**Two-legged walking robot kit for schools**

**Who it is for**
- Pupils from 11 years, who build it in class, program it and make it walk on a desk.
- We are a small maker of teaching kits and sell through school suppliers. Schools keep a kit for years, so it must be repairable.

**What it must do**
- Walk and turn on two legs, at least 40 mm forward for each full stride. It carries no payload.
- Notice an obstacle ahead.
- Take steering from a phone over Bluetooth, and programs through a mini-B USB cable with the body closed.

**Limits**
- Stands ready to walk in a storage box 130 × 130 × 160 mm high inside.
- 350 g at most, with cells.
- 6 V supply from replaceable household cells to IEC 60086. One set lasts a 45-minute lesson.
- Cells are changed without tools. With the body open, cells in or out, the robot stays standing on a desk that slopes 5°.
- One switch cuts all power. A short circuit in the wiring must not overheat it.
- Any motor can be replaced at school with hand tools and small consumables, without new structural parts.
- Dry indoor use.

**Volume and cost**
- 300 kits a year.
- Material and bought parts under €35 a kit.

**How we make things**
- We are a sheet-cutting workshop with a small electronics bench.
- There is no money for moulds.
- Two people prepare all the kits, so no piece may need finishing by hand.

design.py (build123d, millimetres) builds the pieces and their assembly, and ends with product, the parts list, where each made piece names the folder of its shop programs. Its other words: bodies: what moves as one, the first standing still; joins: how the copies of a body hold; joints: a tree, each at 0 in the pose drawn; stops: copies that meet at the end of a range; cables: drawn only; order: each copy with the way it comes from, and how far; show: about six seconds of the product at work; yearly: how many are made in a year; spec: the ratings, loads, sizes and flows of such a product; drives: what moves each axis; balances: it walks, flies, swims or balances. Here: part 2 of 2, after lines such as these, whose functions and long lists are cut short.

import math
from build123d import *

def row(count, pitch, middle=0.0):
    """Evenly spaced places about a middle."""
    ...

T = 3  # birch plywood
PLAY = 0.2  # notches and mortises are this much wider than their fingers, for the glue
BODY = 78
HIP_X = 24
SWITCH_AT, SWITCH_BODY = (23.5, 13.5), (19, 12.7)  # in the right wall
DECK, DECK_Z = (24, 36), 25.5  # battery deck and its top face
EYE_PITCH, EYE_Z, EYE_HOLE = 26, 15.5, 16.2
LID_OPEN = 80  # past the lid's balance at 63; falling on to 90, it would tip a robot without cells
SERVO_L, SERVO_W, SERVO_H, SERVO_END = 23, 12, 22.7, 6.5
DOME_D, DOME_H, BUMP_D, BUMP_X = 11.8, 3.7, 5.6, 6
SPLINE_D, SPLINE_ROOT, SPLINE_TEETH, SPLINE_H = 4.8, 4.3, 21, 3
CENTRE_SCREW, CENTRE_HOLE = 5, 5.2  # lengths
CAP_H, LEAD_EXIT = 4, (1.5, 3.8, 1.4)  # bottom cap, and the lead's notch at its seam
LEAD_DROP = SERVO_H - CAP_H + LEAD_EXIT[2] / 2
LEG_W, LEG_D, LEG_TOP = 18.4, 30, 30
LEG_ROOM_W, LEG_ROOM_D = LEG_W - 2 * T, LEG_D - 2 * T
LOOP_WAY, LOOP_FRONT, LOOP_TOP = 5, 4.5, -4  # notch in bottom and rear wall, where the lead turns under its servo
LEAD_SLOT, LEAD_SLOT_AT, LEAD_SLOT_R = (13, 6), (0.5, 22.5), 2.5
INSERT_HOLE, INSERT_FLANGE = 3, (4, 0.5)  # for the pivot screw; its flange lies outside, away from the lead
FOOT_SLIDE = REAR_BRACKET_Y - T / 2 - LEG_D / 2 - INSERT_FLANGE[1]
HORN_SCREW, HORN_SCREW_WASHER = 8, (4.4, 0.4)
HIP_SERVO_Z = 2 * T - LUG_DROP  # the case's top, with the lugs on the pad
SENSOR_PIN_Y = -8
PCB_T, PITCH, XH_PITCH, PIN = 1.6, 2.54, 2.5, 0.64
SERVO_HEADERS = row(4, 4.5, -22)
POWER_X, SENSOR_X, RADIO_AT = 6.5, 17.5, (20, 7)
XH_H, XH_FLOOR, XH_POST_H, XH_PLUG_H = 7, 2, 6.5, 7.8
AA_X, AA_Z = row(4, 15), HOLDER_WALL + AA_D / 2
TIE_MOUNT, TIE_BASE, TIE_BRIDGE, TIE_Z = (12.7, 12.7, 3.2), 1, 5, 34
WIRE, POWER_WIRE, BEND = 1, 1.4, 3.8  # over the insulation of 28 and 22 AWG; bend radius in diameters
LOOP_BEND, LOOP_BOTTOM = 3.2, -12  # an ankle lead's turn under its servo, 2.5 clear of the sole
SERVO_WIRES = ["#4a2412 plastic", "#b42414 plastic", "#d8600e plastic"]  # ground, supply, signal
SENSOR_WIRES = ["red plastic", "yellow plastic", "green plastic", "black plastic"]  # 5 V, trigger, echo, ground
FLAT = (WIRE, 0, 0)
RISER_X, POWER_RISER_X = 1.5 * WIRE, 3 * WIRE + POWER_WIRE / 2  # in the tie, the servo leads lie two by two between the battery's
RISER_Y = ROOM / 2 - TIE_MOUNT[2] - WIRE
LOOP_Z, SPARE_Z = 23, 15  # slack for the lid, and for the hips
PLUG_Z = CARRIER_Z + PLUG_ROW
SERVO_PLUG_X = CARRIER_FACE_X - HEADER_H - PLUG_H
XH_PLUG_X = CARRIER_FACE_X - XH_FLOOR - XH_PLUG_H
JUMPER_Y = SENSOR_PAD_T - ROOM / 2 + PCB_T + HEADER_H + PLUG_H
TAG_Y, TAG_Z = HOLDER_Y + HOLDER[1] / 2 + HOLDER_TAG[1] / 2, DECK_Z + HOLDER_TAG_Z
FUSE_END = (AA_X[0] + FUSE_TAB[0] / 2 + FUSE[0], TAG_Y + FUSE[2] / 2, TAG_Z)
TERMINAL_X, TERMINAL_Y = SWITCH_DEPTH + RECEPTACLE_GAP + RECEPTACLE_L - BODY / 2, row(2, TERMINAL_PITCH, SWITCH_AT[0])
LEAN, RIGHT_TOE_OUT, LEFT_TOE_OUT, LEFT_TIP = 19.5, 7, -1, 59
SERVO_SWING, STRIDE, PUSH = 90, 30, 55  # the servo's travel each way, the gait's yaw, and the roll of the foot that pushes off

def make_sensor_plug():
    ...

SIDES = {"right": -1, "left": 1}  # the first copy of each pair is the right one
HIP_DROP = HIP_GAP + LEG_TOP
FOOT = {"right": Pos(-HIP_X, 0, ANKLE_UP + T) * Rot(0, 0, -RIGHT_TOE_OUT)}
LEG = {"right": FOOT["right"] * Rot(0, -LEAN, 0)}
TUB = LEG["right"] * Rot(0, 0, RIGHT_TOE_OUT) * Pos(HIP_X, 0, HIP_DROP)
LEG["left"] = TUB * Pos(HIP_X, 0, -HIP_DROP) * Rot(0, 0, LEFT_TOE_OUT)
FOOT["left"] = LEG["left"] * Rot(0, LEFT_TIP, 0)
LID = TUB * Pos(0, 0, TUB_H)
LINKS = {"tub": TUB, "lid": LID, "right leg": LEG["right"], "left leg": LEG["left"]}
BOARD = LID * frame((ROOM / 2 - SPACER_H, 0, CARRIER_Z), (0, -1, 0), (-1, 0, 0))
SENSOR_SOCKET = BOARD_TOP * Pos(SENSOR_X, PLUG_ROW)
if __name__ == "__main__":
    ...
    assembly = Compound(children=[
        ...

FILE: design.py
        SENSOR_SOCKET * Pos(0, 0, XH_FLOOR) * make_sensor_plug(),  # Sensor plug-1
    ])

# ---------------------------------------------------------------- Product


def at(place, x=0.0, y=0.0, z=0.0):
    return [round(v, 4) for v in (place * Pos(x, y, z)).position]


def way(place, x, y, z):
    return [round(v, 6) for v in (place * Pos(x, y, z)).position - place.position]


def copies(name, *numbers):
    return [f"{name}-{n}" for n in numbers]


def ones(*names, n=1):
    return [f"{name}-{n}" for name in names]


def put(names, place=None, direction=None, travel=20):
    step = {"put": [names] if isinstance(names, str) else names}
    return {**step, "from": way(place, *direction), "travel": travel} if direction else step


def glued(pairs, n=1):
    return [[f"{a}-{n}", f"{b}-{n}", "glue"] for a, others in pairs.items() for b in others]


NUMBER = {"right": 1, "left": 2}
WOODEN = [
    "Sole", "Front bracket", "Rear bracket", "Ankle disc",
    "Leg inner", "Leg outer", "Leg front", "Leg rear", "Leg top", "Leg bottom", "Leg shelf", "Lug stop",
    "Tub floor", "Tub front", "Tub rear", "Tub left", "Tub right", "Servo pad", "Deck bearer", "Battery deck",
    "Lid top", "Lid front", "Lid rear", "Lid left", "Lid right", "Hinge disc",
    "Horn block", "Nut plate", "Sensor pad", "Lid stop",
]
SERVO = "SG90 micro servo 4.8-6 V 0.7 A, 0.18 N m, with lead"
RANGER = "HC-SR04 ultrasonic distance sensor 5 V 15 mA, straight header"
HEADER = "pin header 1 x 3, 2.54 mm, 3 A"
XH_2, XH_4 = "JST XH connector B2B-XH-A, 3 A", "JST XH connector B4B-XH-A, 3 A"
POSTS = {"Power": copies("Power post", 1, 2), "Sensor": copies("Sensor post", 1, 2, 3, 4)}
SENSOR_PINS = copies("Sensor pin", 1, 2, 3, 4)
HEADER_PINS = {n: copies("Header pin", 3 * n - 2, 3 * n - 1, 3 * n) for n in (1, 2, 3, 4)}
SHAFT_END = DOME_H + SPLINE_H

pieces = {name: {"folder": name.lower().replace(" ", "_"), "material": "plywood", "finish": "plywood"} for name in WOODEN}
pieces |= {  # a bought unit is of many materials; the chief one is named
    "Carrier board": {"folder": "carrier_board", "material": "FR4", "finish": "blue plastic"},
    "Servo case": {"bought": SERVO, "material": "ABS", "finish": "#14208c plastic", "grams": 8.6},
    "Servo output": {"bought": SERVO, "material": "acetal (POM)", "finish": "#dcdcd8 plastic", "grams": 0.4,
                     "threads": [{"male": False, "d": 2, "pitch": 0.4, "from": [0, 0, SHAFT_END], "to": [0, 0, SHAFT_END - CENTRE_HOLE]}]},
    "Hip horn": {"bought": "SG90 two-armed horn, 21 teeth, third hole of each arm drilled to 2.1 mm", "material": "PA6", "finish": "#dcdcd8 plastic", "grams": 0.3},
    "Ankle horn": {"bought": "SG90 single-armed horn, 21 teeth", "material": "PA6", "finish": "#dcdcd8 plastic", "grams": 0.2},
    "Centre screw": {"bought": "SG90 centre screw M2x5, small pan head", "material": "mild steel S235", "finish": "zinc steel", "grams": 0.15,
                     "threads": [{"male": True, "d": 2, "pitch": 0.4, "from": [0, 0, 0], "to": [0, 0, -CENTRE_SCREW]}]},
    "Lug screw": {"bought": "TAPPING 2x8"},
    "Horn screw": {"bought": "SG90 mounting screw 2x8, self-tapping, washer head", "material": "mild steel S235", "finish": "zinc steel", "grams": 0.25,
                   "threads": [{"male": True, "d": 2, "pitch": -0.9, "from": [0, 0, 0], "to": [0, 0, -HORN_SCREW]}]},
    "Sensor screw": {"bought": "TAPPING 1.6x5"},
    "Pivot screw": {"bought": "ISO7045 M2x10"},  # tight on the bush, with a drop of threadlocker
    "Pivot insert": {"bought": "flanged knurled press-in insert for wood M2 x 3", "material": "brass C360", "finish": "brass", "grams": 0.15,
                     "threads": [{"male": False, "d": 2, "pitch": 0.4, "from": [0, 0, INSERT_FLANGE[1]], "to": [0, 0, -T]}]},
    "Pivot bush": {"bought": "brass spacer 4 x 2.2 x 7", "material": "brass C360", "finish": "brass", "grams": 0.52},
    "Holder screw": {"bought": "ISO10642 M2x8"},
    "Lid screw": {"bought": "ISO7045 M2x12"},
    "Lock nut": {"bought": "ISO10511 M2"},
    "Spacer": {"bought": "nylon spacer 4.5 x 2.2 x 3", "material": "PA6", "finish": "white plastic", "grams": 0.05},
    "Sensor board": {"bought": RANGER, "material": "FR4", "finish": "#1850a0 plastic", "grams": 4.5},
    "Sensor can": {"bought": RANGER, "material": "aluminium 5052-H32", "finish": "aluminium", "grams": 1.9},
    "Sensor mesh": {"bought": RANGER, "material": "PA6", "finish": "black plastic", "grams": 0.1},
    "Sensor pin": {"bought": RANGER, "material": "brass C260", "finish": "brass", "grams": 0.04},
    "Controller": {"bought": "Arduino Nano V3 controller module 5 V", "material": "FR4", "finish": "#1850a0 plastic", "grams": 6},
    "Radio": {"bought": "HC-06 Bluetooth module 5 V 40 mA", "material": "FR4", "finish": "#1f7a48 plastic", "grams": 3},
    "Controller socket": {"bought": "socket strip 1 x 15, 2.54 mm", "material": "PBT-GF30", "finish": "black plastic", "grams": 1},
    "Radio socket": {"bought": "socket strip 1 x 4, 2.54 mm", "material": "PBT-GF30", "finish": "black plastic", "grams": 0.3},
    "Servo header": {"bought": HEADER, "material": "PBT-GF30", "finish": "black plastic", "grams": 0.08},
    "Header pin": {"bought": HEADER, "material": "brass C260", "finish": "brass", "grams": 0.04},
    "Servo plug": {"bought": "JR servo plug, 3 ways, 3 A", "material": "PA6", "finish": "black plastic", "grams": 0.3},
    "Jumper plug": {"bought": "jumper connector 1 x 4, 2.54 mm, 3 A", "material": "PA6", "finish": "black plastic", "grams": 0.4},
    "Power socket": {"bought": XH_2, "material": "PA6", "finish": "white plastic", "grams": 0.3},
    "Power post": {"bought": XH_2, "material": "brass C260", "finish": "brass", "grams": 0.03},
    "Power plug": {"bought": "JST XH connector plug XHP-2, 3 A", "material": "PA6", "finish": "white plastic", "grams": 0.2},
    "Sensor socket": {"bought": XH_4, "material": "PA6", "finish": "white plastic", "grams": 0.5},
    "Sensor post": {"bought": XH_4, "material": "brass C260", "finish": "brass", "grams": 0.03},
    "Sensor plug": {"bought": "JST XH connector plug XHP-4, 3 A", "material": "PA6", "finish": "white plastic", "grams": 0.4},
    "Switch": {"bought": "KCD1 snap-in rocker switch 6 A", "material": "PA6", "finish": "black plastic", "grams": 3.5},
    "Blade receptacle": {"bought": "insulated blade receptacle 4.8 x 0.8, 10 A", "material": "brass C260", "finish": "red plastic", "grams": 0.5},
    "Fuse": {"bought": "resettable strap fuse (PTC) 15 V, holds 1.5 A, trips at 3 A, sleeved", "material": "nickel silver", "finish": "black plastic", "grams": 0.5},
    "Board fuse": {"bought": "resettable fuse (PTC), surface-mount 1206, holds 0.12 A, trips at 0.3 A", "material": "FR4", "finish": "green plastic", "grams": 0.01},
    "Battery holder": {"bought": "battery holder 4 x AA, 6 V, with spring contacts", "material": "PP", "finish": "black plastic", "grams": 13},
    "Cell": {"bought": "CELL AA", "finish": "#d8a818 paint", "grams": 23},
    "Tie mount": {"bought": "self-adhesive cable tie mount 12.7 x 12.7", "material": "ABS", "finish": "white plastic", "grams": 0.25},
    "Cable tie": {"bought": "cable tie 2.5 x 100", "material": "PA6", "finish": "white plastic", "grams": 0.15, "flexible": True},
}

bodies = {}
bodies["tub"] = (
    ones("Tub floor", "Tub front", "Tub rear", "Tub left", "Tub right", "Nut plate", "Battery deck", "Battery holder", "Fuse", "Switch", "Tie mount", "Cable tie")
    + [c for name in ("Servo case", "Servo pad", "Deck bearer", "Holder screw", "Lock nut", "Lid stop", "Blade receptacle") for c in copies(name, 1, 2)]
    + [c for name in ("Lug screw", "Cell") for c in copies(name, 1, 2, 3, 4)])
bodies["lid"] = (
    ones("Lid top", "Lid front", "Lid rear", "Lid left", "Lid right", "Sensor board", "Jumper plug", "Carrier board", "Board fuse", "Controller")
    + ones("Radio socket", "Radio", "Power socket", "Power plug", "Sensor socket", "Sensor plug")
    + [c for name in ("Hinge disc", "Sensor pad", "Sensor can", "Sensor mesh", "Spacer", "Lid screw", "Controller socket") for c in copies(name, 1, 2)]
    + copies("Lock nut", 3, 4) + copies("Header pin", *range(1, 13)) + SENSOR_PINS + POSTS["Power"] + POSTS["Sensor"]
    + [c for name in ("Servo header", "Servo plug", "Sensor screw") for c in copies(name, 1, 2, 3, 4)])
for side, n in NUMBER.items():
    bodies[f"{side} foot"] = ones("Sole", "Front bracket", "Rear bracket", "Ankle disc", "Ankle horn", n=n) + ones("Servo output", "Centre screw", n=n + 2)
    bodies[f"{side} leg"] = (
        ones("Leg inner", "Leg outer", "Leg front", "Leg rear", "Leg top", "Horn block", "Leg bottom", "Leg shelf", "Lug stop", n=n)
        + ones("Pivot insert", "Pivot bush", "Pivot screw", "Hip horn", "Servo output", "Centre screw", n=n)
        + copies("Servo case", n + 2) + copies("Horn screw", 2 * n - 1, 2 * n))

SOCKETS = copies("Controller socket", 1, 2) + ones("Radio socket")
joins = glued({
    "Tub floor": ["Tub front", "Tub rear", "Tub left", "Tub right"], "Tub front": ["Tub left", "Tub right"], "Tub rear": ["Tub left", "Tub right", "Tie mount"],
    "Lid top": ["Lid front", "Lid rear", "Lid left", "Lid right"], "Lid front": ["Lid left", "Lid right"], "Lid rear": ["Lid left", "Lid right"],
    "Nut plate": ["Battery deck"],
})
for n in NUMBER.values():
    leg_plates = ["Leg front", "Leg rear", "Leg top", "Leg shelf"]
    joins += glued({  # the horn lies dry in the disc's slot: with its screw and the pivot screw out, horn and foot come off
        "Sole": ["Front bracket", "Rear bracket"], "Front bracket": ["Ankle disc"],
        "Leg inner": leg_plates, "Leg outer": leg_plates, "Leg front": ["Leg top", "Lug stop"], "Leg rear": ["Leg top"], "Leg top": ["Horn block"],
    }, n)
    # The bottom is only tacked, with two spots of hot-melt. Prised off, it lets the servo slide out, and a driver up to the hip's centre screw.
    joins += glued({"Leg bottom": ["Leg inner", "Leg outer"]}, n)
    joins += [[f"Servo pad-{n}", "Tub floor-1", "glue"], [f"Hinge disc-{n}", "Lid rear-1", "glue"], [f"Sensor pad-{n}", "Lid front-1", "glue"]]
    joins += [[f"Deck bearer-{n}", plate, "glue"] for plate in ones("Tub floor", "Nut plate", "Battery deck")]
    joins += [[f"Pivot insert-{n}", f"Leg rear-{n}", "press"], [f"Lock nut-{n}", "Nut plate-1", "glue"], [f"Lid stop-{n}", "Tub rear-1", "glue"]]
joins += [[pin, "Carrier board-1", "solder"] for pins in (SOCKETS, *HEADER_PINS.values(), *POSTS.values()) for pin in pins]
joins += [["Switch-1", "Tub right-1", "snap"], ["Fuse-1", "Battery holder-1", "solder"], ["Board fuse-1", "Carrier board-1", "solder"]]
joins += [["Cable tie-1", "Tie mount-1", "tie"]]  # the strap passes under the bridge and locks in its own ratchet
joins += [[c, "Battery holder-1", "snap"] for c in copies("Cell", 1, 2, 3, 4)]  # each cell is held between a spring and a stud
PLUGGED = {f"Servo plug-{n}": pins for n, pins in HEADER_PINS.items()} | {f"{use} plug-1": posts for use, posts in POSTS.items()}
PLUGGED |= {"Jumper plug-1": SENSOR_PINS, "Controller-1": SOCKETS[:2], "Radio-1": SOCKETS[2:]}
PLUGGED |= dict.fromkeys(copies("Blade receptacle", 1, 2), ["Switch-1"])
joins += [[plug, pin, "press"] for plug, pins in PLUGGED.items() for pin in pins]  # contact springs grip the pins and let go by hand


def servo_joint(name, on, moves, place, axis, drawn):
    """The servo turns 90 degrees each way from the upright stance. With both legs turned far, the feet can meet: the program keeps them apart."""
    return {"name": name, "type": "hinge", "on": on, "moves": moves, "at": at(place), "axis": way(place, *axis), "range": [-SERVO_SWING - drawn, SERVO_SWING - drawn]}


joints = [
    servo_joint("right ankle", "right leg", "right foot", LEG["right"], (0, 1, 0), LEAN),
    servo_joint("right hip", "tub", "right leg", LEG["right"] * Pos(0, 0, HIP_DROP), (0, 0, -1), RIGHT_TOE_OUT),
    servo_joint("left hip", "tub", "left leg", LEG["left"] * Pos(0, 0, HIP_DROP), (0, 0, 1), LEFT_TOE_OUT),
    servo_joint("left ankle", "left leg", "left foot", LEG["left"], (0, 1, 0), LEFT_TIP),
    # The lid's weight keeps it shut, or open on its stops, where it clears all four cells
    {"name": "lid", "type": "hinge", "on": "tub", "moves": "lid", "at": at(LID, 0, BODY / 2), "axis": way(LID, -1, 0, 0), "range": [0, LID_OPEN], "holds_by": "hand"},
]
# SG90: 0.18 N m stalled and 60 degrees in 0.12 s at 4.8 V; half of stall is taken as its rating. Walking asks 0.05 of an ankle and 0.03 of a hip.
drives = [{"joint": name, "by": ones("Servo case", "Servo output", n=n), "rated": 0.09, "peak": 0.18, "speed": 500, "brake": False}
          for n, name in enumerate(("right hip", "left hip", "right ankle", "left ankle"), 1)]


def hip_steps(side):
    """The pad goes onto the servo, whose case then pilots it in the floor's window."""
    n = NUMBER[side]
    return [
        {"group": f"{side} hip", "steps": [put(ones("Servo case", "Servo output", n=n)), put(f"Servo pad-{n}", TUB, (0, 0, -1))]},
        put(f"@{side} hip", TUB, (0, 0, 1), 30),
        put(copies("Lug screw", 2 * n - 1, 2 * n), TUB, (0, 0, 1), 30),
    ]


def leg_steps(side):
    """The box is glued up empty and has set before it meets a servo."""
    n, k, leg = NUMBER[side], SIDES[side], LEG[side]
    return [
        {"group": f"{side} leg face", "steps": [put(f"Leg front-{n}"), put(f"Lug stop-{n}", leg, (0, 1, 0))]},
        {"group": f"{side} leg back", "steps": [put(f"Leg rear-{n}"), put(f"Pivot insert-{n}", leg, (0, 1, 0))]},
        {"group": f"{side} hip plate", "steps": [
            put(f"Leg top-{n}"),
            put(f"Horn block-{n}", leg, (0, 0, -1)),
            put(f"Hip horn-{n}", leg, (0, 0, 1)),
            put(copies("Horn screw", 2 * n - 1, 2 * n), leg, (0, 0, 1)),
        ]},
        {"group": f"{side} leg box", "steps": [
            put(f"Leg inner-{n}"),
            put(f"Leg shelf-{n}", leg, (k, 0, 0)),
            put(f"Leg outer-{n}", leg, (k, 0, 0)),
            put(f"@{side} leg face", leg, (0, -1, 0)),
            put(f"@{side} leg back", leg, (0, 1, 0)),
            put(f"@{side} hip plate", leg, (0, 0, 1)),
        ]},
        put(f"@{side} leg box", leg, (0, 0, -1)),
        put(f"Centre screw-{n}", leg, (0, 0, -1), 50),  # up through the empty box
        put(ones("Servo case", "Servo output", n=n + 2), leg, (0, 0, -1), 40),  # its plug goes first, through shelf, slot and floor
        put(f"Leg bottom-{n}", leg, (0, 0, -1)),
    ]


def foot_steps(side):
    """The horn goes onto the centred spline, and pilots and clocks the disc while the sole is held square to the leg."""
    n, leg, foot = NUMBER[side], LEG[side], FOOT[side]
    return [
        {"group": f"{side} fork", "steps": [put(f"Sole-{n}"), put(ones("Front bracket", "Rear bracket", n=n), foot, (0, 0, 1))]},
        {"put": [f"@{side} fork"], "path": [way(leg, 0, PLAY / 2 - FOOT_SLIDE, 0), way(leg, 0, 0, -40)]},
        put(f"Pivot bush-{n}", foot, (0, 1, 0)),
        put(f"Pivot screw-{n}", foot, (0, 1, 0)),
        put(f"Ankle horn-{n}", foot, (0, -1, 0)),
        put(f"Centre screw-{n + 2}", foot, (0, -1, 0)),
        put(f"Ankle disc-{n}", foot, (0, -1, 0)),
    ]


order = [
    # The carrier comes first: with the controller and the cells plugged in for the while, it runs each servo to its middle before any horn goes on.
    {"group": "carrier", "steps": [
        put("Carrier board-1"),
        put("Board fuse-1", BOARD, (0, 0, 1)),
        put(SOCKETS, BOARD, (0, 0, 1)),
        *[put([f"Servo header-{n}", *pins], BOARD, (0, 0, 1)) for n, pins in HEADER_PINS.items()],
        *[put([f"{use} socket-1", *posts], BOARD, (0, 0, 1)) for use, posts in POSTS.items()],
    ]},
    # The maker solders fuse and leads to the holder; they end in the two receptacles and the power plug.
    {"group": "supply", "steps": [put("Battery holder-1"), put("Fuse-1", TUB, (0, 1, 0))]},
    put("Tub floor-1"),
    *[step for steps in (hip_steps, leg_steps, foot_steps) for side in SIDES for step in steps(side)],
    put("Tub right-1", TUB, (-1, 0, 0)),
    put("Switch-1", TUB, (-1, 0, 0), 25),
    put(copies("Blade receptacle", 1, 2), TUB, (1, 0, 0), 10),
    put(copies("Deck bearer", 1, 2), TUB, (0, 0, 1), 30),
    {"group": "deck", "steps": [put("Battery deck-1"), put("Nut plate-1", TUB, (0, 0, -1)), put(copies("Lock nut", 1, 2), TUB, (0, 0, -1))]},
    put("@deck", TUB, (0, 0, 1)),
    put("@supply", TUB, (0, 0, 1)),
    put(copies("Holder screw", 1, 2), TUB, (0, 0, 1), 25),
    put("Tub front-1", TUB, (0, -1, 0)),
    {"group": "tub back", "steps": [put("Tub rear-1"), put("Tie mount-1", TUB, (0, -1, 0)), put(copies("Lid stop", 1, 2), TUB, (0, 0, 1))]},
    put("@tub back", TUB, (0, 1, 0)),
    {"put": ["Cable tie-1"], "in_place": "tied"},
    put(copies("Cell", 1, 2, 3, 4), TUB, (0, 0, 1)),
    {"group": "eyes", "steps": [  # the pads are screwed to the sensor first; its cans then pilot them while their glue sets
        put(["Sensor board-1", *copies("Sensor can", 1, 2), *copies("Sensor mesh", 1, 2), *SENSOR_PINS]),
        put(copies("Sensor pad", 1, 2), LID, (0, -1, 0)),
        put(copies("Sensor screw", 1, 2, 3, 4), LID, (0, 1, 0)),
        put("Jumper plug-1", LID, (0, 1, 0)),
    ]},
    {"group": "face", "steps": [put("Lid front-1"), put("@eyes", LID, (0, 1, 0))]},
    {"group": "head", "steps": [
        put("Lid left-1"),
        put(copies("Spacer", 1, 2), BOARD, (0, 0, 1)),
        put("@carrier", BOARD, (0, 0, 1)),
        put(copies("Lid screw", 1, 2), BOARD, (0, 0, -1)),
        put(copies("Lock nut", 3, 4), BOARD, (0, 0, 1)),
        put(copies("Servo plug", 1, 2, 3, 4) + ones("Power plug", "Sensor plug"), BOARD, (0, 0, 1)),
        put(ones("Controller", "Radio"), BOARD, (0, 0, 1), 30),
        put("Lid top-1", LID, (0, 0, 1)),
        put("@face", LID, (0, -1, 0), 30),
        put("Lid rear-1", LID, (0, 1, 0)),
        put("Lid right-1", LID, (-1, 0, 0)),
    ]},
    put("@head", TUB, (1, 0, 0), 90),
    put("Tub left-1", TUB, (1, 0, 0)),
    put("Hinge disc-1", TUB, (-1, 0, 0)),
    put("Hinge disc-2", TUB, (1, 0, 0)),
]


def bend(spot, before, after, radius):
    """Places and headings on the arc that rounds a corner."""
    half = math.radians(before.get_angle(after)) / 2
    if half < 0.05:
        return [(spot, after)]
    reach = radius * math.tan(half)
    middle = spot + (after - before).normalized() * radius * (1 / math.cos(half) - 1)
    return [(spot - before * reach, before), (middle, (before + after).normalized()), (spot + after * reach, after)]


def lead(colours, corners, d=WIRE):
    """Wires side by side, round a list of corners: (link, place on it, step from wire to wire, and its radius in diameters if that isn't BEND)."""
    links, radii = [corner[0] for corner in corners], [d * (corner[3] if len(corner) > 3 else BEND) for corner in corners]
    wires = []
    for colour, k in zip(colours, row(len(colours), 1)):
        spots = [(LINKS[link] * Pos(Vector(spot) + Vector(step) * k)).position for link, spot, step, *_ in corners]
        runs = [(b - a).normalized() for a, b in zip(spots, spots[1:])]
        through = []
        for link, spot, radius, before, after in zip(links, spots, radii, runs[:1] + runs, runs + runs[-1:]):
            through += [[link, [round(v, 3) for v in point], [round(v, 4) for v in heading]] for point, heading in bend(spot, before, after, radius)]
        wires.append({"d": d, "finish": colour, "through": through})
    return wires


def single(link, *spots):
    return [(link, spot, (0, 0, 0)) for spot in spots]


def to_carrier(n, x, layer):
    """Up through the tie, past the hinge, and over a loop of slack for the lid to the nth servo plug."""
    y = -SERVO_HEADERS[n]
    return [
        ("tub", (x, RISER_Y + layer, TIE_Z), FLAT),
        ("lid", (x, RISER_Y + layer, LOOP_Z + layer), FLAT),
        ("lid", (x, y - 9, LOOP_Z + layer), FLAT),
        ("lid", (x, y, PLUG_Z), (WIRE, 0, 1.5 * WIRE)),
        ("lid", (SERVO_PLUG_X, y, PLUG_Z), (0, 0, PITCH)),
    ]


def hip_lead(side, n):
    k, z, layer = SIDES[side], HIP_SERVO_Z + LEAD_DROP, -WIRE / 2
    slant = (WIRE, 0.7 * k * WIRE, 0)
    return lead(SERVO_WIRES, [
        ("tub", (k * HIP_X, SERVO_END - LEAD_EXIT[0], z), FLAT),
        ("tub", (k * HIP_X, 16.5, z), slant),
        ("tub", (k * RISER_X, 23.5, z), slant),
        ("tub", (k * RISER_X, RISER_Y + layer, z), FLAT),
        *to_carrier(n, k * RISER_X, layer),
    ])


def ankle_lead(side, n):
    k, leg, layer = SIDES[side], f"{side} leg", WIRE / 2
    root, behind, high = LEAD_DROP - LEG_ROOM_D / 2, SERVO_H / 2, LEAD_SLOT_AT[1] - 1
    back, enters = root + 2 * LOOP_BEND * WIRE + 0.2, LOOP_TOP - 0.7
    loop = [(root, LOOP_BOTTOM), (back, LOOP_BOTTOM), (back, enters - (back - behind)), (behind, enters)]
    sag = {"right": [("tub", (-10.5, 1, -14.5), (0.3, 0.8, -0.6), 7), ("tub", (-5.5, 0.5, -10), (0.8, 0.3, -0.6), 10), ("tub", (-2.5, 0, -3), (WIRE, 0, -0.2), 12)],
           "left": [("tub", (7.5, 1, -14.5), (0.4, -0.9, 0.3), 7), ("tub", (3.5, 0, -3), (0.6, -0.8, 0), 12)]}
    return lead(SERVO_WIRES, [
        (leg, (0, root, LEAD_EXIT[0] - SERVO_END), FLAT),  # straight out of the case's end
        *[(leg, (0, y, z), FLAT, LOOP_BEND) for y, z in loop],  # round through the notches in bottom and rear wall
        (leg, (0, behind, high), FLAT),  # up behind the servo, and through the shelf
        (leg, (0, 2, high), (WIRE, -k * WIRE, 0)),
        (leg, (-k * LEG_W / 2, 2, high), (0, -k * WIRE, 0)),
        *sag[side],
        ("tub", (k * 2.5, 0, SPARE_Z), FLAT),  # spare length for the hip's swing
        ("tub", (k * 2.5, 12, SPARE_Z), FLAT),
        ("tub", (k * RISER_X, 22, 6), FLAT),
        ("tub", (k * RISER_X, RISER_Y + layer, 6), FLAT),
        *to_carrier(n, k * RISER_X, layer),
    ])

def fused_lead():
    """From the fuse to the switch; the loop lets the holder swing up."""
    (_, y, z), low, turn = FUSE_END, SWITCH_AT[1], 2 * POWER_RISER_X
    return lead(["red plastic"], single(
        "tub", FUSE_END, (turn, y, z), (turn, y, low), (-POWER_RISER_X, TERMINAL_Y[0], low), (TERMINAL_X, TERMINAL_Y[0], low)), POWER_WIRE)


def power_lead(colour, start, x, pin):
    """Up through the tie, past the hinge, and over a loop of slack to one pin of the power plug."""
    y = -row(2, XH_PITCH, POWER_X)[pin]
    return lead([colour], single("tub", *start, (x, RISER_Y, TIE_Z)) + single(
        "lid", (x, RISER_Y, LOOP_Z), (x, y, LOOP_Z), (XH_PLUG_X - 4, y, PLUG_Z), (XH_PLUG_X, y, PLUG_Z)), POWER_WIRE)


FROM_SWITCH = [(TERMINAL_X, TERMINAL_Y[1], SWITCH_AT[1]), (-POWER_RISER_X, TERMINAL_Y[1], SWITCH_AT[1]), (-POWER_RISER_X, RISER_Y, DECK_Z)]
FROM_MINUS = [(AA_X[-1], TAG_Y, TAG_Z), (AA_X[-1], RISER_Y + 1, TAG_Z), (AA_X[-1], RISER_Y + 1, SWITCH_AT[1]), (POWER_RISER_X, RISER_Y, SWITCH_AT[1])]

# Rails
#   6 V, from four AA cells; about 0.7 A walking, 2.8 A at most with all servos stalled: holder plus, fuse, rocker switch, power plug pin 1;
#     holder minus, pin 2. The resettable fuse (holds 1.5 A, trips at 3 A) sits on the holder's tag, so no wire is unfused.
#     It passes the servos' brief starts, and opens at a short, which draws 4.5 to 7 A.
#     On the carrier a transistor blocks reversed cells. The rocker switch is the stop: it cuts drives and controller together.
#     Cells and contacts have 0.8 to 1.1 ohm: when four servos start, the rail dips to 4.3 V on new cells and to 3.2 V on half-used ones.
#   7.2 V, 75 mA, from the carrier's step-up converter, which works from 2 V up and so rides through those dips; it feeds the controller's regulator.
#   5 V, 75 mA for controller, sensor and radio, from that regulator.
#     USB can feed this rail, but not the servos.
#     Sensor and radio take 55 mA of it through the carrier's own resettable fuse (holds 0.12 A, trips at 0.3 A);
#     to trip it on cells, the step-up converter must be able to give 0.4 A.
# Loads
#   Left hip, right hip, left ankle, right ankle: 0.7 A each from 6 V, on servo headers 1 to 4 by their own three-wire leads, pulsed by A0 to A3.
#     Motor driver and position potentiometer are inside each servo; there are no brakes. Plus is the middle pin, so a plug turned round does no harm.
#   Sensor: 5 V, trigger from A5, echo to A4, by four wires between the sensor plug and the jumper plug.
#   Radio: 5 V, serial on D2 and D3, in its socket on the carrier.
cables = [  # a servo's lead is 250 long; what is spare lies folded behind the deck and is left out
    *hip_lead("left", 0), *hip_lead("right", 1), *ankle_lead("left", 2), *ankle_lead("right", 3),
    *fused_lead(), *power_lead("red plastic", FROM_SWITCH, -POWER_RISER_X, 0), *power_lead("black plastic", FROM_MINUS, POWER_RISER_X, 1),
    *lead(SENSOR_WIRES, [
        ("lid", (0, JUMPER_Y, EYE_Z + SENSOR_PIN_Y), (PITCH, 0, 0)),
        ("lid", (0, -4.5, PLUG_Z - 0.5), (1.2, -1.2, 0)),
        ("lid", (12.5, -4.5, PLUG_Z), (-1.2, -1.2, 0)),
        ("lid", (12.5, -SENSOR_X, PLUG_Z), (-1.2, -1.6, 0)),
        ("lid", (XH_PLUG_X, -SENSOR_X, PLUG_Z), (0, -XH_PITCH, 0)),
    ]),
]


def stance(right_roll, yaw, left_roll, seconds, lid=0):
    """A pose of the gait, in degrees from the servos' middles; the feet point the same way."""
    return {"move": {"right ankle": right_roll - LEAN, "right hip": yaw - RIGHT_TOE_OUT, "left hip": -yaw - LEFT_TOE_OUT, "left ankle": left_roll - LEFT_TIP, "lid": lid}, "seconds": seconds}


show = [
    stance(LEAN, RIGHT_TOE_OUT, LEAN, 0.3),  # the weight is on the right sole; the left foot lifts
    stance(LEAN, -STRIDE, LEAN, 0.5),  # the hips swing it forward
    stance(LEAN, -STRIDE, PUSH, 0.3),  # its outer edge comes down
    stance(0, -STRIDE, 0, 0.4),  # and lowers the body onto both soles
    stance(-PUSH, -STRIDE, -LEAN, 0.5),  # the right foot's edge pushes the weight over the left sole
    stance(-LEAN, -STRIDE, -LEAN, 0.3),  # the right foot lifts
    stance(-LEAN, STRIDE, -LEAN, 0.7),  # and swings forward
    stance(-PUSH, STRIDE, -LEAN, 0.3),
    stance(0, STRIDE, 0, 0.4),
    stance(LEAN, STRIDE, PUSH, 0.5),
    stance(LEAN, STRIDE, LEAN, 0.3),
    stance(LEAN, RIGHT_TOE_OUT, LEAN, 0.4),
    stance(LEAN, RIGHT_TOE_OUT, LEFT_TIP, 0.3),
    stance(LEAN, RIGHT_TOE_OUT, LEFT_TIP, 0.7, lid=LID_OPEN),  # a hand opens the lid to reach the cells
    stance(LEAN, RIGHT_TOE_OUT, LEFT_TIP, 0.6),
]

product = {
    "name": "Plywood biped walking robot",
    "yearly": 300,
    "pieces": pieces,
    "bodies": bodies,
    "joins": joins,
    "joints": joints,
    "stops": [{"joint": "lid", "at": 0, "between": ["Lid left-1", "Tub left-1"]}, {"joint": "lid", "at": LID_OPEN, "between": ["Lid rear-1", "Lid stop-1"]}],
    "drives": drives,
    "balances": True,
    "cables": cables,
    "order": order,
    "show": show,
    "spec": {
        "grams": 270,
        "volts": 6,
        "loads": [{"joint": f"{side} ankle", "newton_metres": 0.07} for side in SIDES],  # standing on one foot: the robot's weight, half the hips' spacing away
    },
}
